**Kick-off: greenhouse rail-running monitoring cart**

A horticultural research station wants a self-driving cart that runs along the heating pipes between tomato rows, films the crop from the side, and counts the fruit by ripeness as it goes. Staff now walk every row with a clipboard. We expect to build 10 a year. It is a middle-priced instrument. Cost matters, but the station's technician must be able to service it with hand tools.

It must fit:
- steel pipe rails of 42.7 mm, in some houses 51 mm, at 500 mm centres, and at 400 mm in older houses; pipe axes are 140 mm above the ground
- the concrete path at the row ends, where it drives and turns by itself, without being lifted
- the station's 11.6 inch screens (VESA 75)
- a 170 mm square desktop main board and a 120 W graphics card of 190 × 110 × 38 mm, which the recognition software needs

Targets:
- at least 0.5 m/s on pipes and 1 m/s on concrete
- 20 kg of added instruments; empty mass at most 100 kg
- 4 hours on a charge at a mean draw of 250 W
- at most 1,100 mm long, 950 mm wide with the screen folded in, and 1,750 mm above the ground when on the rail
- camera aim from 20 degrees below level, for the lowest trusses, to straight up
- an emergency stop within quick reach at each end; a stop must not lose the recording
- one person can push a dead cart out of the row
- warm, humid air, drips from above, strong sun

We are a small machining and sheet-metal shop. There is no money for dies or injection tools, and two people do all the assembly.

The designer's answer:

**Two floors, one set of wheels**

I start with the mass, because every load follows from it. My first budget, from the cart's size, is 73 kg, and I keep that as the nominal figure. Adding up the groups gives more: decks 17, wheels 19, gearmotors 12, battery 12, frames and computer 16, masts 2, electrics 6, in all 84 kg. I size with 84 plus 20 kg of instruments: 104 kg, or 1,020 N. Shared evenly, that is 255 N a wheel, and 510 N when an uneven floor leaves two wheels carrying everything. Battery, motors and switchgear sit behind the middle of the wheelbase, so the rear wheels take somewhat more.

The cart has to leave the pipes and turn on concrete. Castors would turn easily, but a castor cannot follow a pipe, so it would need a second set of rollers and something to swap them. I put both treads on one axle instead: a 225 mm tyre for the floor and, inboard of it, a 120 mm roller for the pipe. On the rail the tyre hangs beside the pipe, about 109 mm off the ground. A 170 mm stainless ring on the wheel's inner face guides it. The ring reaches 25 mm below the pipe's top, past the widest point of a 42.7 mm pipe. It runs 7.6 mm clear of that pipe and 3.5 mm clear of a 51 mm one.

There is no steering; the two sides run at different speeds. The wheelbase is 430 mm and the tyres are 596 mm apart. With friction of 0.7, spinning on the spot needs 0.7 × 255 × 215/√(215² + 298²) = 104 N at each tyre, or 11.8 N·m. With only two wheels loaded it is twice that, 23.5 N·m, for a moment.

**Getting 15 N·m between the rails**

A 200 W brushless motor gives 0.64 N·m at 3,000 rpm. Through 30:1 at 80 % that makes 15 N·m at 100 rpm, with 30 N·m at peak. The wheel then runs at 0.63 m/s on its roller and 1.18 m/s on its tyre.

A motor in line with the axle would be the simple choice. With brake and encoder it is 133 mm long. At 400 mm gauge the inner leg's face is only 153 mm from the middle, which leaves 20 mm for the reduction gear. So I take a right-angle worm gearbox and lay the motor along the cart. A ground two-start worm keeps the efficiency up and can be driven backwards, which a dead cart needs. Each brake has a release lever that stays open. The brake's 0.4 N·m holds about 0.4 × 30/0.75 = 16 N·m at the wheel. I estimate that 21 N·m would lift the trailing wheels; that is still to be tested.

An overhung wheel on the gearbox shaft would put 510 N × 95 mm = 48 N·m of bending into a bought gearbox. Instead, two milled 6061 legs straddle the wheel, each with a 6004 bearing, and the gearbox's hollow shaft passes on torque only. Of the 510 N the outer bearing takes 77 %, about 390 N. It also locates the axle, while the inner one floats. Side force in a turn is 0.7 × 510 = 357 N. At the tyre's radius it loads the two bearings, 112 mm apart, with another 357 × 112.5/112 = 359 N, so the outer one sees up to 750 N. The thrust itself is all on the outer leg: 357 × 124.5 mm over a 54 × 15 mm section is 22 MPa. The gearbox key bears 4,000 N on 40 × 2 mm at peak torque, or 50 MPa.

Each module hangs from a round top plate, clamped by four M6 screws in slots with 70 mm of travel. That gives gauges from 360 to 500 mm. The post screws are sunk flush, so the plates slide over them.

**Two storeys**

On one deck, battery, drivers, junction box, computer frame and power box would cover about 72 % of the area before any leads or instruments. I use two decks, 800 mm long and 5 mm thick, in 5052 aluminium. Steel of that thickness would add about 30 kg and break the mass limit. The decks are laser-cut; ten a year justifies drill jigs and nothing dearer. They are 680 mm wide and flare to 830 mm at the rear, so that posts can stand outboard of the motor drivers.

The gap of 190 mm is a stack: 10 mm skids, the 155 mm battery, 13.5 mm of air, a 1.5 mm cable tray and its 10 mm spacers. The skids carry the battery over the wheel modules' screw heads as it slides out between two posts, which leave 269 mm for its 260.

Four hours at 250 W is 1,000 Wh. Lead-acid at about 35 Wh/kg would weigh 29 kg and bring the cart to 101 kg. A lithium iron phosphate pack of 25.6 V and 50 Ah holds 1,280 Wh in 12 kg.

Above, an open frame holds the computer and a closed box holds the switchgear. Both are 30 mm slotted profile, sawn to length, which needs no welding fixture and lets the technician add instruments anywhere. The box's top and sides are black acrylic. The top's 7.5 mm holes and the sides' foam tape let it grow in the sun.

**Screen and camera**

The screen stands on a 645 mm mast with a jointed arm. The joints hold by friction. The screen's 0.8 kg at 0.28 m asks for 2.2 N·m, and the arm's clamp gives about 15. The camera lies along a short arm on the crop side and looks out past its tip. The arm alone swings from 2 degrees short of straight up, where it would meet the frame, to 3 degrees below level, which misses the lowest trusses. So a 69 mm plate holds the camera 15 mm clear of the arm, and with its tripod screw loosened it turns 17 degrees either way, which gives the 17 missing below and more than the 2 missing above. At 17 degrees its nearest corner comes 45 × sin 17° + 12.5 × cos 17° − 12.5 = 12.6 mm nearer to the arm.

**Current, signals and stopping**

At the drivers' rating the cart draws 2 × 24 + 14 = 62 A, and 114 A at peak, under the pack's 120 A protection. Either stop button drops a safety relay, which opens the contactor. The drives go dead and the brakes fall. The computer's supply branches off before the contactor, so recording continues.

Motor leads rise through grommets in the lower deck. The front ones cross on the tray, clear of the battery. Sensor leads enter the junction box through glands, one for each cable. Inductive sensors at both ends find the pipe from about 20 mm above it. A tape sensor hangs at the end that leads into the row, 5.5 mm above the pipe tops, so it passes over a bend level with them.

**Building and servicing it**

Tyres are pressed and cured on their cores first, in a simple mould, the only moulding tool that the cart needs. Junction box, drivers and sensors go on the lower deck. Each wheel module is built on the bench and screwed under it, the battery slides in, and the loaded upper deck follows, at most 17/2 + 16 + 2 + 6 = 32.5 kg and so a lift for two. The computer drops in from above, and one cross bar, screwed from outside, closes the frame behind it. Four screws inside the side frames need a ball-end driver. Four screws and one plug free the battery.

**Against the brief**

- Rails: met, for 42.7 and 51 mm pipes at 360 to 500 mm.
- Speed: met by calculation, 0.63 m/s on pipes, for 0.5 asked, and π × 0.225 × 100/60 = 1.18 m/s on the path, for 1. Braking is to be tested on both: from 1.18 m/s the brakes need at least 104 × 1.18²/(2 × 4 × 16/0.1125) = 0.13 m. On the pipes they could pull 4 × 16/0.06 = 1,067 N, more than the cart's weight, so the rollers slide even when dry; the distance there has to be worked out from their friction, dry and wet.
- Turning on the path: to be tested. Evenly loaded wheels need 11.8 of 15 N·m, or 13.2 at 400 mm gauge, but the rear ones carry more and may draw on the peak rating, as the two-wheel case does.
- From path to rail: missed where the path is level with the ground, and to be tested on site elsewhere. The rollers take over where the pipes' tops lie 52.5 mm above the path, so a level run-on needs a path about 109 mm higher than the ground under the pipes. Where it is lower, each row needs a ramp with a level landing for the tyres; slope, length and the room it leaves for turning on the path have to be worked out, and it adds cost for every row.
- Instruments, 20 kg: to be tested on the whole frame. The upper deck is soft at its rear edge, where the posts stand 728 mm apart. Its sag there has to be worked out before release, and a bar added under that edge if it is too much.
- Mass: 84 kg by addition; to be weighed.
- Running time: 5.1 hours by calculation; to be tested.
- Size: met. It is 990 of the allowed 1,100 mm long over the sensor brackets, 830 of 950 mm wide with screen and arm upright, and about 1,580 of 1,750 mm high at the screen's worst angle.
- Screen, main board and graphics card: they fit. The screen's plate has the 75 mm hole pattern, and the 320 × 200 × 140 mm case holds board and card on either side of its spine.
- Camera aim: met. With arm and camera both turned fully down it looks 3 + 17 = 20 degrees below level; with the arm fully up, 2 of the camera's 17 degrees bring it to straight up.
- Emergency stops: met. The rear one is in the open, 83 mm inside the deck's edge. On the black box's front wall, the front one would lie about 190 mm deep inside the computer's frame and could not be struck quickly, so a 4 mm bracket on that frame's upright holds it in front of the bars, 136 mm from the front edge. Its contacts stay under the lid.
- Recording through a stop: met by the circuit.
- Pushing a dead cart: levers provided; the force, with the worms' higher friction at rest, has to be worked out and tested.
- Damp, drips, sun and heat: to be tested. The computer is ventilated, so humid air passes through it. Its boards need a protective coating, which isn't in the model yet, and the heat in the closed box under full sun has to be calculated.
- Service with hand tools: met for battery, computer and wheel modules. A worn tyre is bonded to its core and comes back to our shop.
- Cost: not costed; parts and hours have to be priced before release.

Protecting anyone in the cart's way is missed: there is no bumper, only range sensors, and 104 kg at 1.18 m/s can injure someone. Each end needs a safety laser scanner in the stop circuit, which halts the cart before it touches anyone; a bumper deep enough for the braking distance does not fit, as the length limit leaves only 110 mm for both. Where the scanners sit, how far they must look on pipes and on the path, and what they cost have to be worked out. Whether leaves in the rows trip the scanners is to be tested.

The ramps, the scanners and the boards' coating are not in the model below, and all three come before its release.

design.py (build123d, millimetres) builds the pieces and their assembly, and ends with product, the parts list, where each made piece names the folder of its shop programs. Part 1 of 4:

FILE: design.py
"""Greenhouse monitoring cart: four driven double wheels, two decks, a computer housing, a monitor and a crop camera.

x runs along the rail from the decks' front edge, y toward the crop, z up from the floor.
"""
import math
from collections import defaultdict

from build123d import *


# ---------------------------------------------------------------- sizes

# Double wheel: the tyre runs on concrete, the roller on 32A heating pipes (42.7, or up to 51) at 500 centres
TYRE_D, TYRE_W, TYRE_EDGE = 225, 30, 5
CORE_D, DISH_D, DISH_FLOOR_D, DISH_DEEP = 170, 115, 101, 10
SPIGOT_D, SPIGOT_H = 50, 8
GRIP_W, GRIP_DEEP, GRIP_Z = 5, 1.5, (6, 19)  # grooves that lock the tyre on its core
POCKET_D, POCKET_DEEP, POCKET_SPREAD = 24, 24, 12  # lighten the core from behind, a pair between two ring screws
ROLLER_D, ROLLER_W, RIM_D, RIM_W = 120, 61, 130, 4
ROLLER_BORE, ROLLER_WEB = 112, 12
ROLLER_PCD, RING_PCD, WHEEL_SCREWS, WHEEL_CLOCK = 80, 136, 6, 12
RING_T, RING_BORE, RING_HEAD_DEEP = 4, 120.4, 9
AXLE_X, AXLE_Z = (120, 550), TYRE_D / 2
PIPE_TOP = AXLE_Z - ROLLER_D / 2

# Wheel module; its places are measured outward from the cart's middle
MOTOR_LEG_AT, ROLLER_AT, WHEEL_AT, OUTER_LEG_AT, TOP_PLATE_AT = 203, 222, 283, 316, 300
BEARING_BORE, BEARING_D, BEARING_W, INNER_RING_D = 20, 42, 12, 27  # 6004-2RS
SHOULDER_BORE, SHOULDER_T, LEAD_IN = 36, 2, 0.5
LEG_H, LEG_W, LEG_T, BOSS_D, BOSS_BLEND, LEG_EDGE = 124.5, 54, 15, 62, 10, 1
MOTOR_LEG_W, MOTOR_LEG_T, PILOT_D, PILOT_H = 80, 16, 50, 2
LEG_SCREW_X, LEG_DOWEL_X, MOTOR_LEG_SCREW_X, MOTOR_LEG_DOWEL_X = 19, 7, 28, 14
LEG_THREAD, DOWEL_D, DOWEL_L, DOWEL_DEEP = 18, 5, 16, 8
TOP_PLATE_D, TOP_PLATE_T, TONGUE_L, TONGUE_BLEND, CLAMP_PCD = 100, 10, 100, 10, 82
CAP_D, CAP_T, CAP_BORE, CAP_PCD, CAP_THREAD = 60, 4, 28, 51, 10
CAP_SPIGOT_D, CAP_SPIGOT_H = 41.9, LEG_T - SHOULDER_T - BEARING_W
END_WASHER_T, COLLAR_D = 5, 26
STUB_D, STUB_L, HUB_D, END_THREAD = 15, 55, 22, 16
SEAT_OVER, SLIP, END_GAP = 0.01, 0.03, 0.5  # k5 bearing seats, slip fits, and room for the end screw to draw
DOWEL_GRIP, FLOAT = 0.03, 1  # the dowels' press fit, and the inner bearing's end play
STUB_KEY, HUB_KEY = (5, 45, 3), (6, 20, 3.5)  # DIN 6885 A: width, length, depth in the shaft; the stub's bears 50 MPa at 30 N m
INNER_BEARING_AT, OUTER_BEARING_AT = MOTOR_LEG_AT + PILOT_H + FLOAT, OUTER_LEG_AT + SHOULDER_T
AXLE_AT, HUB_AT, DISH_AT = INNER_BEARING_AT - STUB_L, WHEEL_AT - SPIGOT_H, WHEEL_AT + TYRE_W - DISH_DEEP
AXLE_L = OUTER_BEARING_AT + BEARING_W - END_GAP - AXLE_AT
STUB_KEY_Z, HUB_KEY_Z = 26, (HUB_AT + DISH_AT) / 2 - AXLE_AT

# Gearmotor: 60 mm frame, 24 V, 200 W, 3000 rpm, 0.64 N m; a ground two-start worm of 30:1 at 80 % gives 15 N m at 100 rpm
GEARBOX_D, GEARBOX_W, GEARBOX_PCD, GEAR_RATIO = 80, 56, 66, 30
WORM_OFFSET, WORM_D, WORM_L, WORM_WHEEL_W, COUPLING_D, JOURNAL_D, INPUT_X = 30, 12, 28, 16, 18, 8, 55
MOTOR_FRAME, MOTOR_PCD, MOTOR_D, MOTOR_L, FLANGE_T, ROTOR_D, ROTOR_SHAFT_D = 60, 70, 56, 85, 8, 28, 11
SHAFT_L, SHAFT_KEY, COUPLING_END = 30, (4, 4, 20), 33  # DIN 6885
BRAKE_L, ENCODER_D, ENCODER_L, OUTLET_H = 30, 50, 18, 8
# The brake's 0.4 N m make 16 N m at the wheel, and it takes 21 to lift the trailing wheels. Its lever stays open, so a dead cart can be pushed
LEVER_AT, LEVER_T, LEVER_W, LEVER_L, LEVER_HUB, LEVER_SWING = MOTOR_L + 23, 4, 12, 70, (30, 46), 40
GEARBOX_AT = MOTOR_LEG_AT - GEARBOX_W / 2
OUTLETS = [(40, MOTOR_D), (MOTOR_L + BRAKE_L / 2, MOTOR_D), (MOTOR_L + BRAKE_L + ENCODER_L / 2, ENCODER_D)]  # phases, brake, encoder

# Decks and posts
DECK_L, DECK_W, FLARE_W, FLARE_X, DECK_T = 800, 680, 830, (535, 655), 5
FRONT_CLIP, REAR_CLIP, DECK_CORNER, WHEEL_BULGE_D, GAUGE_SLOT = 30, 15, 12, 106, 70
DECK_EDGE = 0.4  # broken on both faces, wherever a hand or a bare cable meets it
POST_D, POST_L, POST_THREAD = 20, 190, 15
LOWER_Z = AXLE_Z + LEG_H + TOP_PLATE_T
LOWER_TOP = LOWER_Z + DECK_T
UPPER_Z = LOWER_TOP + POST_L
UPPER_TOP = UPPER_Z + DECK_T
POSTS = [(35, 321), (98, 144), (258, 170), (547, 170), (722, 364)]
LOOM_HOLE_D, LOOM_HOLES = 50, [(194, 190), (605, 190)]
MOTOR_WAY, SENSOR_WAY = (685, 80), (600, 105)
LOWER_FRONT_HOLE_D, LOWER_FRONT_HOLES = 4, [(25, 80), (25, 43), (22, 0)]
LOWER_SIDE_HOLE_D, LOWER_SIDE_HOLES = 5, [(342, 320), (405, 322), (683, 397), (762, 397)]
UPPER_SPARE_HOLES = {32: [(55, 164)], 6: [(100, 290)], 5: [(98, 171), (398, 330), (711, 299)],
                     4: [(165, 0), *[(x, 82) for x in (17, 30, 43, 68, 81, 94)]]}
GROMMET_HOLE, GROMMET_WALL = 36, 4
BATTERY_WAY, DRIVE_WAY, SIGNAL_WAY = (603, 20), (630, -70), (470, 99)

# Stock slotted profile, 30 x 30 with 8 mm slots for M6 nuts and a core for M8
BAR, BAR_CORNER, SLOT_W, LIP_T, SLOT_INNER_W, SLOT_STRAIGHT, SLOT_DEEP, SLOT_FLOOR_W = 30, 2, 8.2, 2.2, 16.5, 5.2, 9, 8
CORE_HOLE, CORNER_HOLE, CORNER_HOLE_PITCH, END_SCREW, END_TAP = 6.8, 3.5, 23, 8, 25
GUSSET, GUSSET_T, GUSSET_HOLE, GUSSET_SLOT, END_CAP_T = 28, 4.5, 17, 4, 2
SCREW_SEAT, UPRIGHT_INSET = 9.5, 45

# Housing: an open front frame for the computer, a closed black box for the power parts
HOUSING_Y, HOUSING_W = -20, 560
FRONT_X, FRONT_L, FRONT_H = 178, 190, 235
REAR_X, REAR_L, REAR_H = FRONT_X + FRONT_L + END_CAP_T, 315, 255
CROSS_L = HOUSING_W - 2 * BAR
SIDE_Y = {s: HOUSING_Y + s * (HOUSING_W - BAR) / 2 for s in (-1, 1)}
FRONT_BOLT_X, REAR_BOLT_X = (210, 335), (470, 590)
PANEL_T, HOOD_PLAY, ACRYLIC_HOLE = 3, 1, 7.5  # acrylic needs room to grow in the sun
WALL_T, WALL_PLAY, TAPE_W = 2, 0.5, 25  # the box's metal end walls, and the foam tape under its sides
HOOD_SEAL, HOOD_SEAL_FITTED = (6, 14, 2.4), 2  # seals the top's holes and spares the acrylic; drawn at its free thickness
HOOD_L, HOOD_W = REAR_L + PANEL_T, HOUSING_W + 2 * (HOOD_PLAY + PANEL_T)
CLIP_PITCH, CLIP_W, CLIP_TOP, CLIP_DROP = 225, 40, 30, 16
FLOOR_T, FLOOR_L, FLOOR_W, FLOOR_CORNER = 4, 158, 496, 10
FLOOR_X = FRONT_X + BAR + 2 + FLOOR_L / 2
FLOOR_HOLES = (120, 400)
PANEL_SCREW_PITCH, BUTTON_HOLE, BUTTON_NOTCH, BUTTON_Z = 400, 22.3, (3.2, 13), 150  # IEC 60947-5-1 22 mm holes
BUTTON_Y = {"Stop button": -190, "Reset button": -110, "Isolator": BATTERY_WAY[1], "Charging socket": 120}
BULKHEAD_X, STOP_LEAD_Y, STOP_LEAD_Z = REAR_X + UPRIGHT_INSET - BAR / 2, -235, 136
STOP_OUT, STOP_FOOT, STOP_RISE, STOP_W, STOP_AT, STOP_SCREW_PITCH = 12, 42, 75, 60, 50, 36  # the front stop button stands before the bars, its contacts under the lid
BULKHEAD_SCREW_PITCH, BULKHEAD_GLAND_Y, BULKHEAD_GLAND_Z, GLAND_HOLE = 135, (-205, -228, -251), 62, 12.2

# Bent sheet: thickness, inside radius
THIN, MEDIUM, THICK = (1.5, 1.5), (2, 2), (4, 5)
RELIEF_W, RELIEF_DEEP, SHEET_CORNER = 2, 5, 3

# Computer; its places are measured from the middle of the case's underside
CASE_X, CASE_W, CASE_L, CASE_H, CASE_PLAY = 292, 140, 320, 200, 0.3
VENT_Y, VENT_Z, VENT_PITCH, VENT_W, VENT_H, VENT_BAR, VENT_CORNER = 28, 97, 78, 62, 90, 6, 16
DASH_Y, DASH_Z, DASH_PITCH, DASH_L, DASH_W, INTAKE_SCREW_Z = -40, 34, 54, 44, 5, (47, 151)
INTAKE, INTAKE_T, INTAKE_BELOW, GUARD_SLOTS, GUARD_PITCH, GUARD_SLOT = (3 * VENT_PITCH, 116), 12, 56, 27, 8, 5
FAN, FAN_T, FAN_HOLES, FAN_Z, GRILLE_RADII, GRILLE_W = 120, 25, 105, 127, (20, 31, 42, 53), 7
PORT_WINDOW, PORT_Z, PORT_SCREW = (120, 38), 35, (40, 59)
PORTS = {"power": (-46, 45), "bus": (18, 45), "video": (-15, 25), "usb": (18, 25)}
TRAY_LIP_H, TRAY_LIP_L, COVER_SCREW, CASE_BOLT = 18, 308, (120, 11), (45, 100)
SPINE_X, SPINE_Y, SPINE_L, SPINE_H, SPINE_FOOT, SPINE_SCREW = -12, 15, 282, 188, 22, (13, 110)
ITX, ITX_Z, ITX_HOLE, ITX_GAP = 170, 100, 3.96, 2.1  # mini-ITX: its sockets' edge stands 2.1 from the wall, its slot's edge is on top
ITX_HOLES = [(10.16, 6.35), (33.02, 163.83), (165.1, 6.35), (165.1, 163.83)]  # mini-ITX, from the sockets' edge and the slot's edge
ITX_EDGE, ITX_TOP = CASE_L / 2 - THIN[0] - ITX_GAP, ITX_Z + ITX / 2
BOARD_WINDOW, WINDOW_FROM, WINDOW_BELOW = (44.45, 158.75), 13.87, 3.81  # ATX socket shield, from the slot's edge and under the board's face
COOLER, COOLER_H, COOLER_Y, COOLER_Z, COOLER_HOLES = 92, 32, 75, 95, 75  # LGA 115x
FIN_SLOTS, FIN_PITCH, FIN_GAP, FIN_H, COOLER_FAN_T, COOLER_FAN_HOLES = 18, 4, 2.5, 24, 15, 82.5
CARD, CARD_Y, CARD_Z, CARD_HOLES, SUPPLY_Y, SUPPLY_HOLES = (38, 190, 110), 40, 100, (120, 80), -90, 146
PCIE_SOCKET, PCIE_TONGUE, PCIE_BACK, PCIE_INSET = (7.5, 89, 11), (1.6, 85, 8), 42, 7  # PCIe x16, behind the sockets' edge and inside the long edge
SPINE_WAY_AT, SPINE_WAY = (-44, 170), (24, 20, 6)  # for the graphics card's lead

# Masts and pivots
MAST_X, MAST_L, CAMERA_MAST_L, MONITOR_ARM_L, CAMERA_ARM_L = 287, 645, 160, 178, 85
ARM_LEAN, SCREEN_LEAN, CAMERA_LEAN = 32, 25, 40
LUG_BASE, PIVOT_H, EAR_T, EAR_D, PIVOT_BORE, PIVOT_SWING = 11, 27, 7.5, 30, 6.3, 93
NIB_W, NIB_L, NIB_H = 8, 6, 2
LUG_SEAT, PIVOT_PILOT_D, PIVOT_PILOT_L = 3.5, 10, 7
# Bore, diameter and height as set. The arm's DIN 6796 washer is drawn flat from 2: 15 N m, or 50 N at the monitor.
# Monitor and camera have two nested disc springs, set from 2.1 to 1.75: 1.5 kN, 4 N m, or 60 N at the monitor's edge
PIVOT_SPRINGS = {"Spring washer": (6.4, 14, 1.5), "Disc springs": (6.2, 18, 1.75)}
TIE_L, TIE_LOOP, TIE_T = 6, (10.5, 5), 1
FRAME_TIE, MAST_TIES, ARM_TIES, CAMERA_TIE = 96, (320, 435, 550), (60, 120), 122  # along their profiles
MONITOR_W, MONITOR_H, MONITOR_T, BEZEL, CHIN = 280, 180, 10, 6, 18
VESA, MONITOR_PLATE_W, MONITOR_PLATE_T, PLATE_LUG_Y, PLATE_WAIST, PLATE_CORNER = 75, 92, 10, 18, (20, 50), 8  # VESA 75
VESA_HEAD_DEEP = 4.5
VIDEO_Y, USB_Y, ADAPTER_L, VIDEO_PLUG_L = 22, -56, 50, 28
CAMERA, CAMERA_Z, CAMERA_GAP, CAMERA_TURN = (25, 25, 90), 40, 15, (-17, 17)  # one 1/4-20 thread, on which it turns clear of its arm
CAMERA_PLATE, CAMERA_SCREW_PITCH, LENS_D, LENS_DEEP = (69, 56, 4), 34, 20, 3
ANTENNA_AT, ANTENNA_TURN, ANTENNA_T = (117, -236), -75, 8
ANTENNA_OUTLINE = [(0, 0), (105, 0), (56, 101), (-11, 52)]

# Units on the lower deck
JUNCTION_AT, JUNCTION, JUNCTION_H, JUNCTION_LID_H, JUNCTION_WALL, JUNCTION_SCREWS = (133, -41), 180, 76, 24, 3, 162
JUNCTION_ANGLE_Y = -17
GLANDS, GLAND_PITCH, GLAND_Z = 9, 14, (38, 58)
GLAND_SEAL, GLAND_SEAL_FITTED = (12, 15, 1.2), 1  # drawn at its free thickness, and squeezed by 17 %
BOARD_T, BOARD_HOLE, BOARD_CORNER = 1.6, 3.2, 3
CONTROL_BOARD, CONTROL_HOLES, CONTROL_Y, CONTROL_Z, CONTROL_ROWS = (140, 110), (130, 70), -15, 10, (46, 31)
BATTERY_X, BATTERY = 402, (260, 330, 155)
BATTERY_SOCKET_Z, POLE_PITCH, BATTERY_PLUG_L = 110, 16, 36
SKID_W, SKID_T, SKID_PITCH, SKID_HOLES, SKID_SINK, INSERT_DEEP = 20, 10, 160, 260, 0.5, 13  # they carry it over the wheel modules' screws
HANDLE, HANDLE_BAR, HANDLE_SEAT, HANDLE_Z = (140, 20, 42), 12, 6, 100
CABLE_TRAY, CABLE_TRAY_HOLES, CABLE_TRAY_WINDOW = (260, 330), (230, 316), (200, 150, 10)
ANGLE_L, ANGLE_FOOT, ANGLE_RISE, ANGLE_FOOT_HOLES, ANGLE_WALL_HOLES = 64, 32, 23, (21, 44), (16, 18)  # one height for both cases, which reaches the battery on its skids
ANGLE_SLOT, WALL_THREAD = 3, 9
DRIVER_AT, DRIVER, DRIVER_LIFT = (744, 245), (44, 130, 130), 31
DRIVER_ROWS = {"supply": 9, "phases": 22, "brake": 34, "encoder": 45, "bus": 70}
DRIVER_HOLES, STAND_W, STAND_H, STAND_FOOT, STAND_HOLES = (70, 90), 90, 155, 40, (26, 60)
SERVICE_PLUGS = [(622, -330), (624, -348), (640, -338), (652, -356), (656, -322)]
SUPPLY_PLUG_AT, SUPPLY_PLUG = (672, 278), (24, 48, 16)

# Sensors
SENSOR_Y, SENSOR_BAR_L, SENSOR_LEG_L, SENSOR_BOLT_Y = 250, 180, 108, (141, 188)
BRACKET_W, BRACKET_L, BRACKET_H, BRACKET_SCREW_Z = 60, 95, 48, (17, 38)
SENSOR_X, SENSOR_D, SENSOR_H, SENSOR_FLANGE, SENSOR_HOLES, SENSOR_SEAT = 69, 44, 36, (50, 56, 10), (38, 44), 6
HANGER_X, HANGER_W, RANGE_DROP, RANGE_HOLE = 780, 120, 80, 18.4  # M18 x 1 sensor
RANGE_BRACKET_X, RANGE_BRACKET_L = 100, 100
GUIDE_SENSOR, GUIDE_HOLES, GUIDE_CLEAR = (25, 160, 24), 70, 5.5  # it passes over a bend or tie that is level with the pipes
GUIDE_DROP = LOWER_Z - PIPE_TOP - GUIDE_CLEAR - GUIDE_SENSOR[2] / 2
HANGER_L = GUIDE_DROP + 9

# Units in the black box
POWER_AT, POWER_BOARD, POWER_HOLES, POWER_MIDDLE_Y, SPACER_L = (500, 0), (90, 140), (80, 130), -12, 10
POWER_SOCKETS = {"inlet": (-28, 0), "converter": (28, -48), "control": (28, -24), "precharge": (28, 8), "battery": (-28, 52), "charger": (30, 52)}
CONVERTER_AT, CONVERTER, CONVERTER_HOLES = (450, -170), (74, 130, 36), (56, 142)
FOOT_T, FOOT_W, FOOT_L, FOOT_HOLE = 3, 20, 12, 7
SWITCHGEAR = {"Contactor": ((560, -228), 90, (60, 70, 60)), "Fuse block": ((610, -150), 0, (56, 90, 34)),
              "Minus bar": ((566, -55), 0, (20, 90, 28)), "Safety relay": ((610, 165), 0, (45, 76, 111))}  # place, turn, size

# Metric screws: pitch, clearance hole, head sizes of ISO 4762 and ISO 7380
PITCH = {3: 0.5, 4: 0.7, 5: 0.8, 6: 1, 8: 1.25}
CLEAR = {3: 3.4, 4: 4.5, 5: 5.5, 6: 6.6, 8: 9}
CAP_HEAD = {3: 5.5, 4: 7, 5: 8.5, 6: 10, 8: 13}
BUTTON_HEAD = {3: 5.7, 4: 7.6, 5: 9.5, 6: 10.5}
COUNTERBORE, HEAD_ROOM = {4: 8, 6: 11, 8: 14}, 3
COUNTERSINK_D, WASHER_T, HEAD_DEEP = 13.44, 1.6, 6.5  # M6
LOCK_NUT = {5: (8, 4.7, 6.2), 6: (10, 5.2, 7)}  # ISO 7040: across flats, hexagon, height
CLINCH_HOLE, CLINCH_BODY = {3: 4.2, 4: 5.4, 5: 6.4}, {3: (6.3, 1.5), 4: (7.9, 2), 5: (8.7, 2)}

# ---------------------------------------------------------------- features

X, Y, Z = Vector(1, 0, 0), Vector(0, 1, 0), Vector(0, 0, 1)
CUT = Mode.SUBTRACT
UP = (Align.CENTER, Align.CENTER, Align.MIN)


def both(points):
    """The points and their mirror images across the cart's middle."""
    return list(dict.fromkeys((x, s * y) for x, y in points for s in (-1, 1)))


def corners(dx, dy, x=0, y=0):
    return [(x + i * dx / 2, y + j * dy / 2) for i in (-1, 1) for j in (-1, 1)]


def circle_of(pcd, count, start=0):
    turns = [math.radians(start + 360 * k / count) for k in range(count)]
    return [(pcd / 2 * math.cos(a), pcd / 2 * math.sin(a)) for a in turns]


def spot(at, z=Z, x=None):
    """A place whose z axis points along z."""
    return Location(Plane(at, x_dir=x, z_dir=z))


def holes(points, d):
    """Round holes in the sketch that is open."""
    with Locations(points):
        Circle(d / 2, mode=CUT)


def block(size, at=(0, 0, 0), mode=Mode.ADD):
    """A box that stands on at."""
    with Locations(at):
        Box(*size, align=UP, mode=mode)


def rod(d, length, starts, way=Z, mode=Mode.ADD):
    """Cylinders that run along way from each start."""
    with Locations([spot(at, way) for at in starts]):
        Cylinder(d / 2, length, align=UP, mode=mode)


def drill(d, depth, starts, way=-Z):
    rod(d, depth, starts, way, CUT)


def tap(size, depth, starts, way=-Z):
    """Blind threads, drilled three pitches deeper."""
    drill(size, depth, starts, way)
    drill(size - PITCH[size], depth + 3 * PITCH[size], starts, way)


def on(z, points):
    return [(x, y, z) for x, y in points]


def lathe_section(points):
    """Half a section (radius, z) of a round piece."""
    with BuildSketch(Plane.XZ) as section:
        Polygon(*points, align=None)
    return section.sketch


def bent_section(plane, points, sheet):
    """The section of a bent strip whose outside runs through points, turning left at each."""
    t, r = sheet
    outside = [Vector(p) for p in points]
    inward = [Z.cross((b - a).normalized()) * t for a, b in zip(outside, outside[1:])]
    inside = [p + u + v for p, u, v in zip(outside, [Vector(), *inward], [*inward, Vector()])]
    with BuildSketch(plane) as section:
        Polygon(*outside, *reversed(inside), align=None)
        for bends, radius in ((inside[1:-1], r), (outside[1:-1], r + t)):
            fillet([v for v in section.vertices() if any((Vector(v) - p).length < 1e-6 for p in bends)], radius)
    return section.sketch


def rims(part, d):
    """The round edges of that diameter."""
    return part.edges().filter_by(GeomType.CIRCLE).filter_by(lambda e: abs(2 * e.radius - d) < 1e-6).sort_by(Axis.Z)


# ---------------------------------------------------------------- decks and posts

CLAMP_BOLTS = circle_of(CLAMP_PCD, 4)
GAUGE_SLOTS = both((x + dx, TOP_PLATE_AT + dy - GAUGE_SLOT / 2) for x in AXLE_X for dx, dy in CLAMP_BOLTS)
FRAME_BOLTS = [(x, y) for x in FRONT_BOLT_X + REAR_BOLT_X for y in SIDE_Y.values()]
SENSOR_BAR_X = (BAR / 2, DECK_L - BAR / 2)
LOWER_OPENINGS = GAUGE_SLOTS + both(LOOM_HOLES + LOWER_SIDE_HOLES) + LOWER_FRONT_HOLES + [(x, -y) for x in SENSOR_BAR_X for y in SENSOR_BOLT_Y]
UPPER_OPENINGS = both(at for points in UPPER_SPARE_HOLES.values() for at in points)
MAST_Y = {s: SIDE_Y[s] + s * BAR for s in (-1, 1)}
MAST_FEET = [(MAST_X, y) for y in MAST_Y.values()]
LOWER_WAYS, UPPER_WAYS = both([MOTOR_WAY]) + [SENSOR_WAY], [BATTERY_WAY, DRIVE_WAY, SIGNAL_WAY]
FLOOR_SCREWS = corners(*FLOOR_HOLES, FLOOR_X, HOUSING_Y)
CASE_BOLTS = corners(2 * CASE_BOLT[0], 2 * CASE_BOLT[1])
SPINE_SCREWS = [(SPINE_X + SPINE_SCREW[0], SPINE_Y + k * SPINE_SCREW[1]) for k in (-1, 0, 1)]
POWER_POSTS = corners(*POWER_HOLES) + [(s * POWER_HOLES[0] / 2, POWER_MIDDLE_Y) for s in (-1, 1)]
POWER_SPACERS = [(POWER_AT[0] + x, POWER_AT[1] + y) for x, y in POWER_POSTS]
CONVERTER_BOLTS = corners(*CONVERTER_HOLES, *CONVERTER_AT)
GEAR_PLACE = {piece: Pos(*at, UPPER_TOP) * Rot(0, 0, turn) for piece, (at, turn, _) in SWITCHGEAR.items()}
GEAR_BOLTS = [tuple((GEAR_PLACE[piece] * Pos(0, s * (size[1] / 2 + FOOT_HOLE))).position)[:2] for piece, (_, _, size) in SWITCHGEAR.items() for s in (-1, 1)]
TRAY_SPACERS = corners(*CABLE_TRAY_HOLES, BATTERY_X)
JUNCTION_ANGLES = [spot((JUNCTION_AT[0] + s * JUNCTION / 2, JUNCTION_AT[1] + JUNCTION_ANGLE_Y, LOWER_TOP), Z, s * X) for s in (-1, 1)]
BATTERY_ANGLES = [spot((BATTERY_X, s * BATTERY[1] / 2, LOWER_TOP), Z, s * Y) for s in (-1, 1)]
DRIVER_STANDS = [spot((DRIVER_AT[0] + DRIVER[0] / 2 + THICK[0], s * DRIVER_AT[1], LOWER_TOP), Z, -X) for s in (-1, 1)]
HANGER, RANGE_BRACKET = spot((HANGER_X, 0, LOWER_Z), -Z, -X), spot((RANGE_BRACKET_X, 0, LOWER_Z), -Z, X)


def foot_bolts(place, pattern):
    """Where the two bolts of an angle's foot stand."""
    return [(place * Pos(pattern[0], s * pattern[1] / 2)).position for s in (-1, 1)]


RANGE_BOLTS = [(p.X, p.Y) for p in foot_bolts(RANGE_BRACKET, STAND_HOLES)]


def deck_outline():
    """Clipped at the corners and flared at the rear."""
    side, flare = DECK_W / 2, FLARE_W / 2
    half = [(0, side - FRONT_CLIP), (FRONT_CLIP, side), (FLARE_X[0], side), (FLARE_X[1], flare),
            (DECK_L - REAR_CLIP, flare), (DECK_L, flare - REAR_CLIP)]
    with BuildSketch() as outline:
        Polygon(*[(x, -y) for x, y in half], *reversed(half), align=None)
        fillet(outline.vertices(), DECK_CORNER)
    return outline.sketch


def open_rims(face, openings):
    """A deck's outline, and the holes and slots that no screw head or grommet covers."""
    is_open = lambda middle: any(math.dist((middle.X, middle.Y), at) < 0.01 for at in openings)
    return [face.outer_wire(), *[rim for rim in face.inner_wires() if is_open(rim.bounding_box().center())]]


def deck_edges(deck, openings):
    return [edge for face in deck.faces().filter_by(Axis.Z) for rim in open_rims(face, openings) for edge in rim.edges()]


def lower_deck_blank():
    feet = [(place, ANGLE_FOOT_HOLES) for place in JUNCTION_ANGLES]
    feet += [(place, STAND_HOLES) for place in DRIVER_STANDS + [HANGER]]
    wheels = both((x, TOP_PLATE_AT) for x in AXLE_X)
    with BuildSketch() as blank:
        add(deck_outline())
        with Locations(wheels):
            Circle(WHEEL_BULGE_D / 2)
        with Locations(GAUGE_SLOTS):
            SlotCenterToCenter(GAUGE_SLOT, CLEAR[6], rotation=90, mode=CUT)
        holes(both(LOOM_HOLES), LOOM_HOLE_D)
        holes(LOWER_WAYS, GROMMET_HOLE)
        holes(both((x, y) for x in SENSOR_BAR_X for y in SENSOR_BOLT_Y), CLEAR[6])
        holes([(p.X, p.Y) for place, pattern in feet for p in foot_bolts(place, pattern)], CLEAR[5])
        holes([(p.X, p.Y) for place in BATTERY_ANGLES for p in foot_bolts(place, ANGLE_FOOT_HOLES)], CLINCH_HOLE[5])
        holes(LOWER_FRONT_HOLES, LOWER_FRONT_HOLE_D)
        holes(both(LOWER_SIDE_HOLES), LOWER_SIDE_HOLE_D)
    return blank.sketch


def make_lower_deck():
    """The posts' screws are sunk, so that the wheel modules slide over them when the gauge is set."""
    with BuildPart() as deck:
        extrude(lower_deck_blank(), amount=DECK_T)
        chamfer(deck_edges(deck, LOWER_OPENINGS), DECK_EDGE)
        with Locations([spot(at, -Z) for at in on(0, both(POSTS))] + [Pos(at) for at in on(DECK_T, RANGE_BOLTS)]):
            CounterSinkHole(CLEAR[6] / 2, COUNTERSINK_D / 2, counter_sink_angle=90)
    return deck.part


UPPER_THREADS = {3: POWER_SPACERS + TRAY_SPACERS, 4: CONVERTER_BOLTS + GEAR_BOLTS + FLOOR_SCREWS}


def upper_deck_blank():
    with BuildSketch() as blank:
        add(deck_outline())
        holes(both(POSTS) + FRAME_BOLTS, CLEAR[6])
        holes(MAST_FEET, CLEAR[END_SCREW])
        holes(UPPER_WAYS, GROMMET_HOLE)
        holes([(CASE_X + x, y) for x, y in CASE_BOLTS], BUTTON_HEAD[4] + HEAD_ROOM)
        for d, points in UPPER_SPARE_HOLES.items():
            holes(both(points), d)
    return blank.sketch


def make_upper_deck():
    with BuildPart() as deck:
        extrude(upper_deck_blank(), amount=DECK_T)
        chamfer(deck_edges(deck, UPPER_OPENINGS), DECK_EDGE)
        for size, points in UPPER_THREADS.items():
            drill(size, DECK_T, on(DECK_T, points))
    return deck.part


def make_post():
    with BuildPart() as post:
        Cylinder(POST_D / 2, POST_L, align=UP)
        chamfer(rims(post, POST_D), LEAD_IN)
        tap(6, POST_THREAD, [(0, 0, POST_L)])
        tap(6, POST_THREAD, [(0, 0, 0)], Z)
    return post.part


def make_cable_tray():
    """Hangs under the upper deck, and carries the harness clear of the battery."""
    with BuildPart() as tray:
        with BuildSketch():
            RectangleRounded(*CABLE_TRAY, SHEET_CORNER)
            RectangleRounded(*CABLE_TRAY_WINDOW, mode=CUT)
            holes(corners(*CABLE_TRAY_HOLES), CLEAR[3])
        extrude(amount=THIN[0])
    return tray.part


# ---------------------------------------------------------------- wheel module; z runs outward along the axle

ROLLER_SCREWS = circle_of(ROLLER_PCD, WHEEL_SCREWS, 180 / WHEEL_SCREWS)
RING_SCREWS = circle_of(RING_PCD, WHEEL_SCREWS)
CORE_POCKETS = [at for s in (-1, 1) for at in circle_of(RING_PCD, WHEEL_SCREWS, 180 / WHEEL_SCREWS + s * POCKET_SPREAD)]
CAP_SCREWS = circle_of(CAP_PCD, 4, 45)
GEARBOX_SCREWS = circle_of(GEARBOX_PCD, 6, 180)[:4]
MOTOR_SCREWS = circle_of(MOTOR_PCD, 4, 45)
OUTER_LEG_Y, MOTOR_LEG_Y = OUTER_LEG_AT + LEG_T / 2 - TOP_PLATE_AT, MOTOR_LEG_AT + MOTOR_LEG_T / 2 - TOP_PLATE_AT
LEG_SCREWS = [(s * x, y) for x, y in ((LEG_SCREW_X, OUTER_LEG_Y), (MOTOR_LEG_SCREW_X, MOTOR_LEG_Y)) for s in (-1, 1)]
LEG_DOWELS = [(s * x, y) for x, y in ((LEG_DOWEL_X, OUTER_LEG_Y), (MOTOR_LEG_DOWEL_X, MOTOR_LEG_Y)) for s in (-1, 1)]
HUB_KEYWAY_TO, STUB_KEYWAY_TO = HUB_D / 2 + 2.8, STUB_D / 2 + 2.3  # DIN 6885


def top_plate_outline():
    with BuildSketch() as outline:
        Circle(TOP_PLATE_D / 2)
        Rectangle(MOTOR_LEG_W, TONGUE_L, align=(Align.CENTER, Align.MAX))
        rows = outline.vertices().group_by(Axis.Y)
        fillet(rows[1], TONGUE_BLEND)
        fillet(outline.vertices().group_by(Axis.Y)[0], SHEET_CORNER)
    return outline.sketch


def make_top_plate():
    """Joins the two legs, and is clamped in the deck's slots."""
    with BuildPart() as plate:
        extrude(top_plate_outline(), amount=TOP_PLATE_T)
        drill(6, TOP_PLATE_T, on(TOP_PLATE_T, CLAMP_BOLTS))
        drill(DOWEL_D + SLIP, TOP_PLATE_T, on(TOP_PLATE_T, LEG_DOWELS))
        with Locations(on(TOP_PLATE_T, LEG_SCREWS)):
            CounterBoreHole(CLEAR[6] / 2, COUNTERBORE[6] / 2, HEAD_DEEP)
    return plate.part


def leg_head(thickness, screw_x, dowel_x):
    """Threads and dowel holes in a leg's upper end."""
    tap(6, LEG_THREAD, [(s * screw_x, LEG_H, thickness / 2) for s in (-1, 1)], -Y)
    drill(DOWEL_D - DOWEL_GRIP, DOWEL_DEEP, [(s * dowel_x, LEG_H, thickness / 2) for s in (-1, 1)], -Y)


def outer_leg_outline():
    with BuildSketch() as outline:
        Circle(BOSS_D / 2)
        Rectangle(LEG_W, LEG_H, align=(Align.CENTER, Align.MIN))
        fillet(outline.vertices().filter_by_position(Axis.Y, 1, BOSS_D / 2), BOSS_BLEND)
    return outline.sketch


def make_outer_leg():
    with BuildPart() as leg:
        extrude(outer_leg_outline(), amount=LEG_T)
        chamfer(leg.edges().group_by(Axis.Z)[-1], LEG_EDGE)
        drill(SHOULDER_BORE, LEG_T, [(0, 0, LEG_T)])
        drill(BEARING_D, LEG_T - SHOULDER_T, [(0, 0, LEG_T)])
        chamfer(rims(leg, BEARING_D)[-1], LEAD_IN)
        tap(4, CAP_THREAD, on(LEG_T, CAP_SCREWS))
        leg_head(LEG_T, LEG_SCREW_X, LEG_DOWEL_X)
    return leg.part


def motor_leg_outline():
    with BuildSketch() as outline:
        Circle(MOTOR_LEG_W / 2)
        Rectangle(MOTOR_LEG_W, LEG_H, align=(Align.CENTER, Align.MIN))
    return outline.sketch


def make_motor_leg():
    """Centres the gearbox; the inner bearing floats in its bore, and the outer one locates the axle."""
    with BuildPart() as leg:
        extrude(motor_leg_outline(), amount=MOTOR_LEG_T)
        drill(BEARING_D, MOTOR_LEG_T, [(0, 0, 0)], Z)
        drill(PILOT_D, PILOT_H, [(0, 0, 0)], Z)
        chamfer([rims(leg, BEARING_D)[0], rims(leg, PILOT_D)[0]], LEAD_IN)
        drill(6, MOTOR_LEG_T, on(0, GEARBOX_SCREWS), Z)
        leg_head(MOTOR_LEG_T, MOTOR_LEG_SCREW_X, MOTOR_LEG_DOWEL_X)
    return leg.part


SEAT_D = BEARING_BORE + SEAT_OVER
AXLE_SHOULDERS = [0, STUB_L, STUB_L + BEARING_W, HUB_AT - AXLE_AT, DISH_AT - END_GAP - AXLE_AT, AXLE_L]
AXLE_STEPS = list(zip((STUB_D - SLIP, SEAT_D, COLLAR_D, HUB_D - SLIP, SEAT_D), AXLE_SHOULDERS, AXLE_SHOULDERS[1:]))  # diameter, from, to
AXLE_KEYS = [(STUB_D, STUB_KEY, STUB_KEY_Z), (HUB_D, HUB_KEY, HUB_KEY_Z)]


def make_axle():
    with BuildPart() as axle:
        for d, start, end in AXLE_STEPS:
            rod(d, end - start, [(0, 0, start)])
        chamfer([rims(axle, STUB_D - SLIP)[0], rims(axle, SEAT_D)[0], rims(axle, HUB_D - SLIP)[-1], rims(axle, SEAT_D)[-1]], LEAD_IN)
        for d, (width, length, deep), z in AXLE_KEYS:
            with BuildSketch(Plane.YZ.offset(d / 2 - deep)):
                with Locations((0, z)):
                    SlotOverall(length, width, rotation=90)
            extrude(amount=width, mode=CUT)
        tap(6, END_THREAD, [(0, 0, AXLE_L)])
    return axle.part


def make_key(size):
    width, length, _ = size
    with BuildPart() as key:
        with BuildSketch(Plane.YZ):
            SlotOverall(length, width, rotation=90)
        extrude(amount=width)
    return key.part


CORE_SECTION = [(HUB_D / 2, -SPIGOT_H), ((SPIGOT_D - SLIP) / 2, -SPIGOT_H), ((SPIGOT_D - SLIP) / 2, 0), (CORE_D / 2, 0), (CORE_D / 2, TYRE_W),
                (DISH_D / 2, TYRE_W), (DISH_FLOOR_D / 2, TYRE_W - DISH_DEEP), (HUB_D / 2, TYRE_W - DISH_DEEP)]


def grip_grooves():
    with BuildSketch(Plane.XZ) as grooves:
        with Locations([(CORE_D / 2, z) for z in GRIP_Z]):
            Rectangle(GRIP_DEEP, GRIP_W, align=(Align.MAX, Align.MIN))
    return grooves.sketch


def make_wheel_core():
    with BuildPart() as core:
        revolve(lathe_section(CORE_SECTION), Axis.Z)
        revolve(grip_grooves(), Axis.Z, mode=CUT)
        drill(POCKET_D, POCKET_DEEP, on(0, CORE_POCKETS), Z)
        chamfer([rims(core, SPIGOT_D - SLIP)[0], rims(core, HUB_D)[0]], LEAD_IN)
        block((HUB_KEYWAY_TO, HUB_KEY[0], TYRE_W + SPIGOT_H), (HUB_KEYWAY_TO / 2, 0, -SPIGOT_H), CUT)
        drill(CLEAR[6], TYRE_W, on(TYRE_W, ROLLER_SCREWS))
        with Locations(on(TYRE_W, RING_SCREWS)):
            CounterBoreHole(CLEAR[4] / 2, COUNTERBORE[4] / 2, RING_HEAD_DEEP)
    return core.part


def make_tyre():
    """Polyurethane rubber of 90 Shore A, cured onto the core's blasted and primed rim and into its grooves."""
    with BuildPart() as tyre:
        Cylinder(TYRE_D / 2, TYRE_W, align=UP)
        fillet(rims(tyre, TYRE_D), TYRE_EDGE)
        Hole(CORE_D / 2)
        revolve(grip_grooves(), Axis.Z)
    return tyre.part


def make_guide_ring():
    """Runs beside the pipe, 7.6 clear of it, and keeps the cart on the rail."""
    with BuildPart() as ring:
        with BuildSketch():
            Circle(CORE_D / 2)
            holes([(0, 0)], RING_BORE)
            holes(RING_SCREWS, 4)
        extrude(amount=RING_T)
    return ring.part


RIM_RAMP = (RIM_D - ROLLER_D) / 2


def make_roller():
    with BuildPart() as roller:
        revolve(lathe_section([(ROLLER_BORE / 2, 0), (RIM_D / 2, 0), (RIM_D / 2, RIM_W), (ROLLER_D / 2, RIM_W + RIM_RAMP), (ROLLER_D / 2, ROLLER_W),
                               (SPIGOT_D / 2, ROLLER_W), (SPIGOT_D / 2, ROLLER_W - ROLLER_WEB), (ROLLER_BORE / 2, ROLLER_W - ROLLER_WEB)]), Axis.Z)
        chamfer([rims(roller, ROLLER_D)[-1], rims(roller, SPIGOT_D)[-1], rims(roller, RIM_D)[0], rims(roller, ROLLER_BORE)[0]], LEAD_IN)
        drill(6, ROLLER_WEB, on(ROLLER_W, ROLLER_SCREWS))
    return roller.part


SPACER_BORE, HUB_SPACER_L = BEARING_BORE + 0.2, OUTER_BEARING_AT - DISH_AT


def make_hub_spacer():
    with BuildPart() as spacer:
        Cylinder(COLLAR_D / 2, HUB_SPACER_L, align=UP)
        Hole(SPACER_BORE / 2)
        chamfer(rims(spacer, SPACER_BORE)[0], LEAD_IN)
    return spacer.part


def make_end_washer():
    """Draws bearing, spacer and wheel against the axle's collar."""
    with BuildPart() as washer:
        Cylinder(COLLAR_D / 2, END_WASHER_T, align=UP)
        chamfer(rims(washer, COLLAR_D)[-1], LEAD_IN)
        with Locations((0, 0, END_WASHER_T)):
            CounterSinkHole(CLEAR[6] / 2, COUNTERSINK_D / 2, counter_sink_angle=90)
    return washer.part


def make_bearing_cap():
    with BuildPart() as cap:
        revolve(lathe_section([(CAP_BORE / 2, 0), (SHOULDER_BORE / 2, 0), (SHOULDER_BORE / 2, -CAP_SPIGOT_H), (CAP_SPIGOT_D / 2, -CAP_SPIGOT_H),
                               (CAP_SPIGOT_D / 2, 0), (CAP_D / 2, 0), (CAP_D / 2, CAP_T), (CAP_BORE / 2, CAP_T)]), Axis.Z)
        chamfer([rims(cap, CAP_D)[-1], rims(cap, CAP_BORE)[-1]], LEAD_IN)
        drill(CLEAR[4], CAP_T, on(CAP_T, CAP_SCREWS))
    return cap.part


INPUT = spot((INPUT_X, WORM_OFFSET, 0), -X, Z)  # the motor's face on the gearbox
INPUT_THREADS = [(INPUT * Pos(at)).position for at in MOTOR_SCREWS]
WORM_WHEEL_D, WORM_END = 2 * WORM_OFFSET - WORM_D - 0.2, INPUT_X + 30


def gearbox_outline(inset=0):
    r = GEARBOX_D / 2 - inset
    with BuildSketch() as outline:
        Circle(r)
        with Locations((-r, 0)):
            Rectangle(r + INPUT_X - FLANGE_T, WORM_OFFSET + 16 - inset, align=(Align.MIN, Align.MIN))
        fillet(outline.vertices().group_by(Axis.Y)[-1].sort_by(Axis.X)[0], 12 - inset)
    return outline.sketch


def make_gearbox():
    """Ribbed, and alike on both faces; the motor lies along x, above the axle."""
    half = GEARBOX_W / 2
    with BuildPart() as case:
        extrude(gearbox_outline(1.5), amount=half, both=True)
        for z, w in ((-half, 10), (-12, 4), (-2, 4), (8, 4), (half - 10, 10)):
            extrude(Pos(0, 0, z) * gearbox_outline(), amount=w)
        with BuildSketch(Plane(INPUT)):
            RectangleRounded(MOTOR_FRAME, MOTOR_FRAME, 5)
        extrude(amount=FLANGE_T)
        for way in (Z, -Z):
            rod(PILOT_D - SLIP, PILOT_H, [way * half], way)
            drill(SHOULDER_BORE, PILOT_H, [way * half], way)
            drill(COUNTERBORE[6], HEAD_DEEP, [Vector(at) + way * half for at in GEARBOX_SCREWS], -way)
        drill(CLEAR[6], GEARBOX_W, on(half, GEARBOX_SCREWS))
        drill(COLLAR_D + 2 * SLIP, GEARBOX_W, [(0, 0, half)])
        drill(WORM_WHEEL_D + 2, WORM_WHEEL_W + 0.2, [(0, 0, WORM_WHEEL_W / 2 + 0.1)])
        for d, deep in ((PILOT_D, PILOT_H), (COUPLING_D + 2 * SLIP, COUPLING_END + 0.1), (WORM_D + 2, INPUT_X + WORM_L / 2 + 0.1), (JOURNAL_D + 2 * SLIP, WORM_END + 1)):
            drill(d, deep, [INPUT.position], -X)
        drill(4, 10, INPUT_THREADS, -X)
    return case.part


def make_gearbox_output():
    """Bronze worm wheel on a hollow keyed shaft."""
    with BuildPart() as output:
        Cylinder(WORM_WHEEL_D / 2, WORM_WHEEL_W)
        Cylinder(COLLAR_D / 2, GEARBOX_W)
        Hole(STUB_D / 2)
        block((STUB_KEYWAY_TO, STUB_KEY[0], GEARBOX_W), (STUB_KEYWAY_TO / 2, 0, -GEARBOX_W / 2), CUT)
    return output.part


def make_gearbox_worm():
    """z = 0 is the motor's face."""
    with BuildPart() as worm:
        rod(JOURNAL_D, WORM_END - PILOT_H, [(0, 0, PILOT_H)])
        rod(COUPLING_D, COUPLING_END - PILOT_H, [(0, 0, PILOT_H)])
        rod(WORM_D, WORM_L, [(0, 0, INPUT_X - WORM_L / 2)])
        drill(ROTOR_SHAFT_D, SHAFT_L + 1, [(0, 0, 0)], Z)
        block((*SHAFT_KEY[:2], SHAFT_L), (ROTOR_SHAFT_D / 2 - 0.2, 0, 0), CUT)
    return worm.part


def outlet(k):
    """The cable gland of motor, brake or encoder."""
    behind, d = OUTLETS[k]
    rod(12, OUTLET_H + 2, [(0, d / 2 - 2, -behind)], Y)


def make_motor_stator():
    with BuildPart() as stator:
        with BuildSketch():
            RectangleRounded(MOTOR_FRAME, MOTOR_FRAME, 5)
            holes(MOTOR_SCREWS, CLEAR[4])
        extrude(amount=-FLANGE_T)
        rod(MOTOR_D, MOTOR_L, [(0, 0, 0)], -Z)
        rod(PILOT_D - SLIP, PILOT_H - 0.2, [(0, 0, 0)])
        outlet(0)
        drill(ROTOR_D + 1, MOTOR_L - 2 * FLANGE_T + 0.2, [(0, 0, 0.1 - FLANGE_T)])
        Hole(ROTOR_SHAFT_D / 2 + SLIP)
    return stator.part


def make_motor_rotor():
    with BuildPart() as rotor:
        rod(ROTOR_SHAFT_D, SHAFT_L + MOTOR_L + BRAKE_L + 12, [(0, 0, SHAFT_L)], -Z)
        block(SHAFT_KEY, (ROTOR_SHAFT_D / 2 - 0.5, 0, SHAFT_L - SHAFT_KEY[2] - 2))
        rod(ROTOR_D, MOTOR_L - 2 * FLANGE_T, [(0, 0, -FLANGE_T)], -Z)
        rod(44, 4, [(0, 0, -MOTOR_L - 4)], -Z)  # brake disc
        rod(36, 1, [(0, 0, -MOTOR_L - BRAKE_L - 7)], -Z)  # code disc
    return rotor.part


def lever_outline(play=0.0, turns=(0,)):
    with BuildSketch(Plane.XY.offset(play - LEVER_AT)) as outline:
        Circle(LEVER_HUB[1] / 2 + play)
        for turn in turns:
            with Locations(Rot(0, 0, -turn) * Pos(-LEVER_L / 2, 0)):
                RectangleRounded(LEVER_L, LEVER_W, 4)
        Circle(LEVER_HUB[0] / 2 - play, mode=CUT)
    return outline.sketch


def make_brake_lever():
    """Turned up to the end of its window, it lifts the armature on a ball ramp and stays there, past centre."""
    with BuildPart() as lever:
        extrude(lever_outline(), amount=-LEVER_T)
    return lever.part


def make_motor_brake():
    with BuildPart() as brake:
        rod(MOTOR_D, BRAKE_L, [(0, 0, -MOTOR_L)], -Z)
        outlet(1)
        drill(46, 4.6, [(0, 0, -MOTOR_L - 3.7)])
        extrude(lever_outline(SLIP, (0, LEVER_SWING / 2, LEVER_SWING)), amount=-LEVER_T - 2 * SLIP, mode=CUT)
        Hole(ROTOR_SHAFT_D / 2 + 1)
    return brake.part


def make_motor_encoder():
    with BuildPart() as encoder:
        rod(ENCODER_D, ENCODER_L, [(0, 0, -MOTOR_L - BRAKE_L)], -Z)
        fillet(rims(encoder, ENCODER_D)[0], 2)
        outlet(2)
        drill(42, ENCODER_L - 3, [(0, 0, -MOTOR_L - BRAKE_L)])
    return encoder.part


# ---------------------------------------------------------------- slotted profiles

def bar_section():
    face = BAR / 2
    half = [(face + 1, SLOT_W / 2), (face - LIP_T, SLOT_W / 2), (face - LIP_T, SLOT_INNER_W / 2),
            (face - SLOT_STRAIGHT, SLOT_INNER_W / 2), (face - SLOT_DEEP, SLOT_FLOOR_W / 2)]
    with BuildSketch() as section:
        RectangleRounded(BAR, BAR, BAR_CORNER)
        with PolarLocations(0, 4):
            Polygon(*half, *[(x, -y) for x, y in reversed(half)], align=None, mode=CUT)
        holes([(0, 0)], CORE_HOLE)
        holes(corners(CORNER_HOLE_PITCH, CORNER_HOLE_PITCH), CORNER_HOLE)
    return section.sketch


# Length, and the ends that are tapped M8 (0: start, 1: end)
BARS = {"Front side bar": (FRONT_L, ()), "Front top bar": (FRONT_L, ()), "Front cross bar": (CROSS_L, ()), "Front upright": (FRONT_H - 2 * BAR, ()),
        "Rear side bar": (REAR_L, ()), "Rear cross bar": (CROSS_L, (0, 1)), "Rear upright": (REAR_H - 2 * BAR, (0, 1)),
        "Mast": (MAST_L, (0, 1)), "Camera mast": (CAMERA_MAST_L, (0, 1)), "Monitor arm": (MONITOR_ARM_L, (0, 1)),
        "Camera arm": (CAMERA_ARM_L, (0,)), "Sensor bar": (SENSOR_BAR_L, ()), "Sensor leg": (SENSOR_LEG_L, ())}
BAR_SEATS = {"Rear side bar": [(X, (BAR / 2, REAR_L - BAR / 2)), (Y, (UPRIGHT_INSET, REAR_L - UPRIGHT_INSET))],
             "Front top bar": [(X, (FRONT_L - BAR / 2,))]}  # for other bars' end screws, their heads sunk in the slot: face, places along the bar


def cut_bar(name):
    length, tapped_ends = BARS[name]
    with BuildPart() as bar:
        extrude(bar_section(), amount=length)
        for end in tapped_ends:
            drill(END_SCREW, END_TAP, [(0, 0, end * length)], -Z if end else Z)
        for face, along in BAR_SEATS.get(name, ()):
            with Locations([spot(face * BAR / 2 + Z * z, face) for z in along]):
                CounterBoreHole(CLEAR[END_SCREW] / 2, COUNTERBORE[END_SCREW] / 2, SCREW_SEAT)
    return bar.part


def make_front_side_bar():
    return cut_bar("Front side bar")


def make_front_top_bar():
    return cut_bar("Front top bar")


def make_front_cross_bar():
    return cut_bar("Front cross bar")


def make_front_upright():
    return cut_bar("Front upright")


def make_rear_cross_bar():
    return cut_bar("Rear cross bar")


def make_rear_upright():
    return cut_bar("Rear upright")


def make_mast():
    return cut_bar("Mast")


def make_camera_mast():
    return cut_bar("Camera mast")


def make_monitor_arm():
    return cut_bar("Monitor arm")


def make_camera_arm():
    return cut_bar("Camera arm")


def make_sensor_bar():
    return cut_bar("Sensor bar")


def make_sensor_leg():
    return cut_bar("Sensor leg")


def make_rear_side_bar():
    return cut_bar("Rear side bar")

def make_slot_nut():
    """Its sprung ball bears on the slot's floor, so it stays where it is pushed; z = 0 is the profile's face, x runs along the slot."""
    half, ball_x, ball_r = [(3.9, -0.7), (3.9, -LIP_T), (7.8, -LIP_T), (7.8, -5), (5.8, -7)], 6.5, 2
    with BuildPart() as nut:
        with BuildSketch(Plane.YZ.offset(-6)):
            Polygon(*half, *[(-y, z) for y, z in reversed(half)], align=None)
        extrude(amount=16)
        Hole(3)
        with Locations((ball_x, 0, ball_r - SLOT_DEEP + SLIP)):
            Sphere(ball_r)
    return nut.part


def make_gusset():
    """Die-cast corner bracket: its legs run along x and z."""
    rib = 3
    with BuildPart() as gusset:
        with BuildSketch(Plane.XZ):
            with BuildLine():
                Polyline((GUSSET_T, GUSSET), (0, GUSSET), (0, 0), (GUSSET, 0), (GUSSET, GUSSET_T))
                RadiusArc((GUSSET, GUSSET_T), (GUSSET_T, GUSSET), 36)
            make_face()
        extrude(amount=GUSSET / 2, both=True)
        block((GUSSET, GUSSET - 2 * rib, GUSSET), (GUSSET_T + GUSSET / 2, 0, GUSSET_T), CUT)
        for along, into in ((X, Z), (Z, X)):
            with BuildSketch(Plane(along * GUSSET_HOLE, x_dir=along, z_dir=into)):
                SlotCenterToCenter(GUSSET_SLOT, CLEAR[6])
            extrude(amount=GUSSET_T, mode=CUT)
    return gusset.part


def make_end_cap():
    with BuildPart() as cap:
        with BuildSketch():
            RectangleRounded(BAR, BAR, BAR_CORNER)
        extrude(amount=END_CAP_T)
        rod(CORE_HOLE + 0.04, 7, [(0, 0, 0)], -Z)
    return cap.part


TIE_MIDDLE = TIE_T + TIE_LOOP[1] / 2


def make_cable_tie():
    """A quarter turn wedges its foot under the slot's lips; z = 0 is the profile's face, x runs along the slot."""
    with BuildPart() as tie:
        with BuildSketch(Plane.YZ):
            with Locations((0, TIE_MIDDLE)):
                RectangleRounded(TIE_LOOP[0] + 2 * TIE_T, TIE_LOOP[1] + 2 * TIE_T, 2 + TIE_T)
                RectangleRounded(*TIE_LOOP, 2, mode=CUT)
        extrude(amount=TIE_L / 2, both=True)
        block((TIE_L, 14, TIE_T))
        rod(TIE_L - 1, LIP_T, [(0, 0, 0)], -Z)
        block((TIE_L, 12, 2), (0, 0, -LIP_T - 2))
    return tie.part


# ---------------------------------------------------------------- lid, hood and panels

CLIP_Y = [k * CLIP_PITCH for k in (-1, 0, 1)]
CLIP_HOLE_X = BAR / 2 + sum(MEDIUM)
PANEL_SCREWS = corners(PANEL_SCREW_PITCH, REAR_H - BAR, 0, REAR_H / 2)


def make_lid():
    with BuildPart() as lid:
        with BuildSketch():
            Rectangle(FRONT_L, HOUSING_W, align=(Align.MIN, Align.CENTER))
            holes([(BAR / 2, y) for y in CLIP_Y], ACRYLIC_HOLE)
        extrude(amount=PANEL_T)
    return lid.part


def make_lid_clip():
    """Its foot lies on the lid, z points down."""
    with BuildPart() as clip:
        extrude(bent_section(Plane.XZ, [(0, CLIP_DROP), (0, 0), (CLIP_TOP, 0)], MEDIUM), amount=CLIP_W / 2, both=True)
        drill(CLEAR[6], MEDIUM[0], [(CLIP_HOLE_X, 0, 0)], Z)
    return clip.part


def make_hood_top():
    with BuildPart() as top:
        with BuildSketch():
            Rectangle(HOOD_L, HOOD_W, align=(Align.MIN, Align.CENTER))
            holes([(x - REAR_X, y - HOUSING_Y) for x in REAR_BOLT_X for y in SIDE_Y.values()], ACRYLIC_HOLE)
        extrude(amount=PANEL_T)
    return top.part


def make_hood_side():
    with BuildPart() as side:
        with BuildSketch():
            Rectangle(HOOD_L, REAR_H - HOOD_PLAY, align=(Align.MIN, Align.MAX))
        extrude(amount=PANEL_T)
    return side.part


def make_hood_tape():
    """Four lengths from the roll, along the side bars and uprights."""
    with BuildPart() as tape:
        with BuildSketch():
            with GridLocations(0, REAR_H - BAR, 1, 2):
                Rectangle(REAR_L, TAPE_W)
            with GridLocations(REAR_L - 2 * UPRIGHT_INSET, 0, 2, 1):
                Rectangle(TAPE_W, REAR_H - BAR)
        extrude(amount=HOOD_PLAY)
    return tape.part


def button_holes(points):
    with Locations(points):
        Circle(BUTTON_HOLE / 2, mode=CUT)
        Rectangle(*BUTTON_NOTCH, align=(Align.CENTER, Align.MIN), mode=CUT)


def make_switch_panel():
    with BuildPart() as panel:
        with BuildSketch():
            Rectangle(HOUSING_W, REAR_H - WALL_PLAY, align=(Align.CENTER, Align.MIN))
            holes(PANEL_SCREWS, CLEAR[6])
            button_holes([(y - HOUSING_Y, BUTTON_Z) for y in BUTTON_Y.values()])
        extrude(amount=WALL_T)
    return panel.part


BULKHEAD_SCREWS = corners(HOUSING_W - BAR, BULKHEAD_SCREW_PITCH, 0, REAR_H / 2)
BULKHEAD_GLANDS = [(HOUSING_Y - y, BULKHEAD_GLAND_Z) for y in BULKHEAD_GLAND_Y] + [(HOUSING_Y - STOP_LEAD_Y, STOP_LEAD_Z)]


def make_bulkhead():
    """Closes the black box toward the computer, behind the lid's drip edge."""
    with BuildPart() as wall:
        with BuildSketch():
            with Locations((0, REAR_H / 2)):
                Rectangle(HOUSING_W, REAR_H - 2 * (BAR + WALL_PLAY))
            Rectangle(CROSS_L - 2 * WALL_PLAY, REAR_H / 2, align=(Align.CENTER, Align.MIN))
            holes(BULKHEAD_SCREWS, CLEAR[6])
            holes(BULKHEAD_GLANDS, GLAND_HOLE)
        extrude(amount=WALL_T)
    return wall.part


def make_floor_plate():
    """Insulates the computer from the deck and lifts out with it; the large holes clear screw heads."""
    with BuildPart() as plate:
        with BuildSketch():
            RectangleRounded(FLOOR_L, FLOOR_W, FLOOR_CORNER)
            holes(corners(*FLOOR_HOLES), CLEAR[4])
            with Locations((CASE_X - FLOOR_X, -HOUSING_Y)):
                holes(CASE_BOLTS, CLEAR[4])
                holes(SPINE_SCREWS, BUTTON_HEAD[3] + HEAD_ROOM)
                holes(both([(POSTS[2][0] - CASE_X, POSTS[2][1])]), BUTTON_HEAD[6] + HEAD_ROOM)
        extrude(amount=FLOOR_T)
    return plate.part


def make_grommet(hole):
    with BuildPart() as grommet:
        bore, groove, lip = hole / 2 - GROMMET_WALL, hole / 2, hole / 2 + 1.5
        revolve(lathe_section([(bore, -2), (lip, -2), (lip, 0), (groove, 0), (groove, DECK_T),
                               (lip + 2, DECK_T), (lip + 2, DECK_T + 2), (bore, DECK_T + 2)]), Axis.Z)
    return grommet.part


def make_panel_nut(size, across):
    with BuildPart() as nut:
        with BuildSketch():
            RegularPolygon(across / 2, 6, major_radius=False)
            holes([(0, 0)], size)
        extrude(amount=4)
    return nut.part


BUTTON_DEEP = 40


def make_button(head_d, head_h):
    """z = 0 is the panel's outside; the contact block follows the M22 barrel."""
    with BuildPart() as button:
        rod(29, 6, [(0, 0, 0)])
        rod(18, head_h - 6, [(0, 0, 6)])
        rod(head_d, head_h / 3, [(0, 0, head_h)], -Z)
        fillet(rims(button, head_d)[-1], head_h / 5)
        rod(22, 14, [(0, 0, 0)], -Z)
        block((15, 15, BUTTON_DEEP - 14), (0, 0, -BUTTON_DEEP))
    return button.part


ISOLATOR, SOCKET_MOUTH, SOCKET_RIM = (50, 56, 45), 17, 3


def make_isolator():
    """Goes in from behind the panel, with a lug in the hole's notch; its key stands outside."""
    with BuildPart() as isolator:
        block(ISOLATOR, (0, 0, -WALL_T - ISOLATOR[2]))
        rod(22, 14, [(0, 0, -WALL_T)])
        block((3, 2, WALL_T - 0.5), (0, 11.5, -WALL_T))
        block((6, 20, 22), (0, 0, 14 - WALL_T))
    return isolator.part
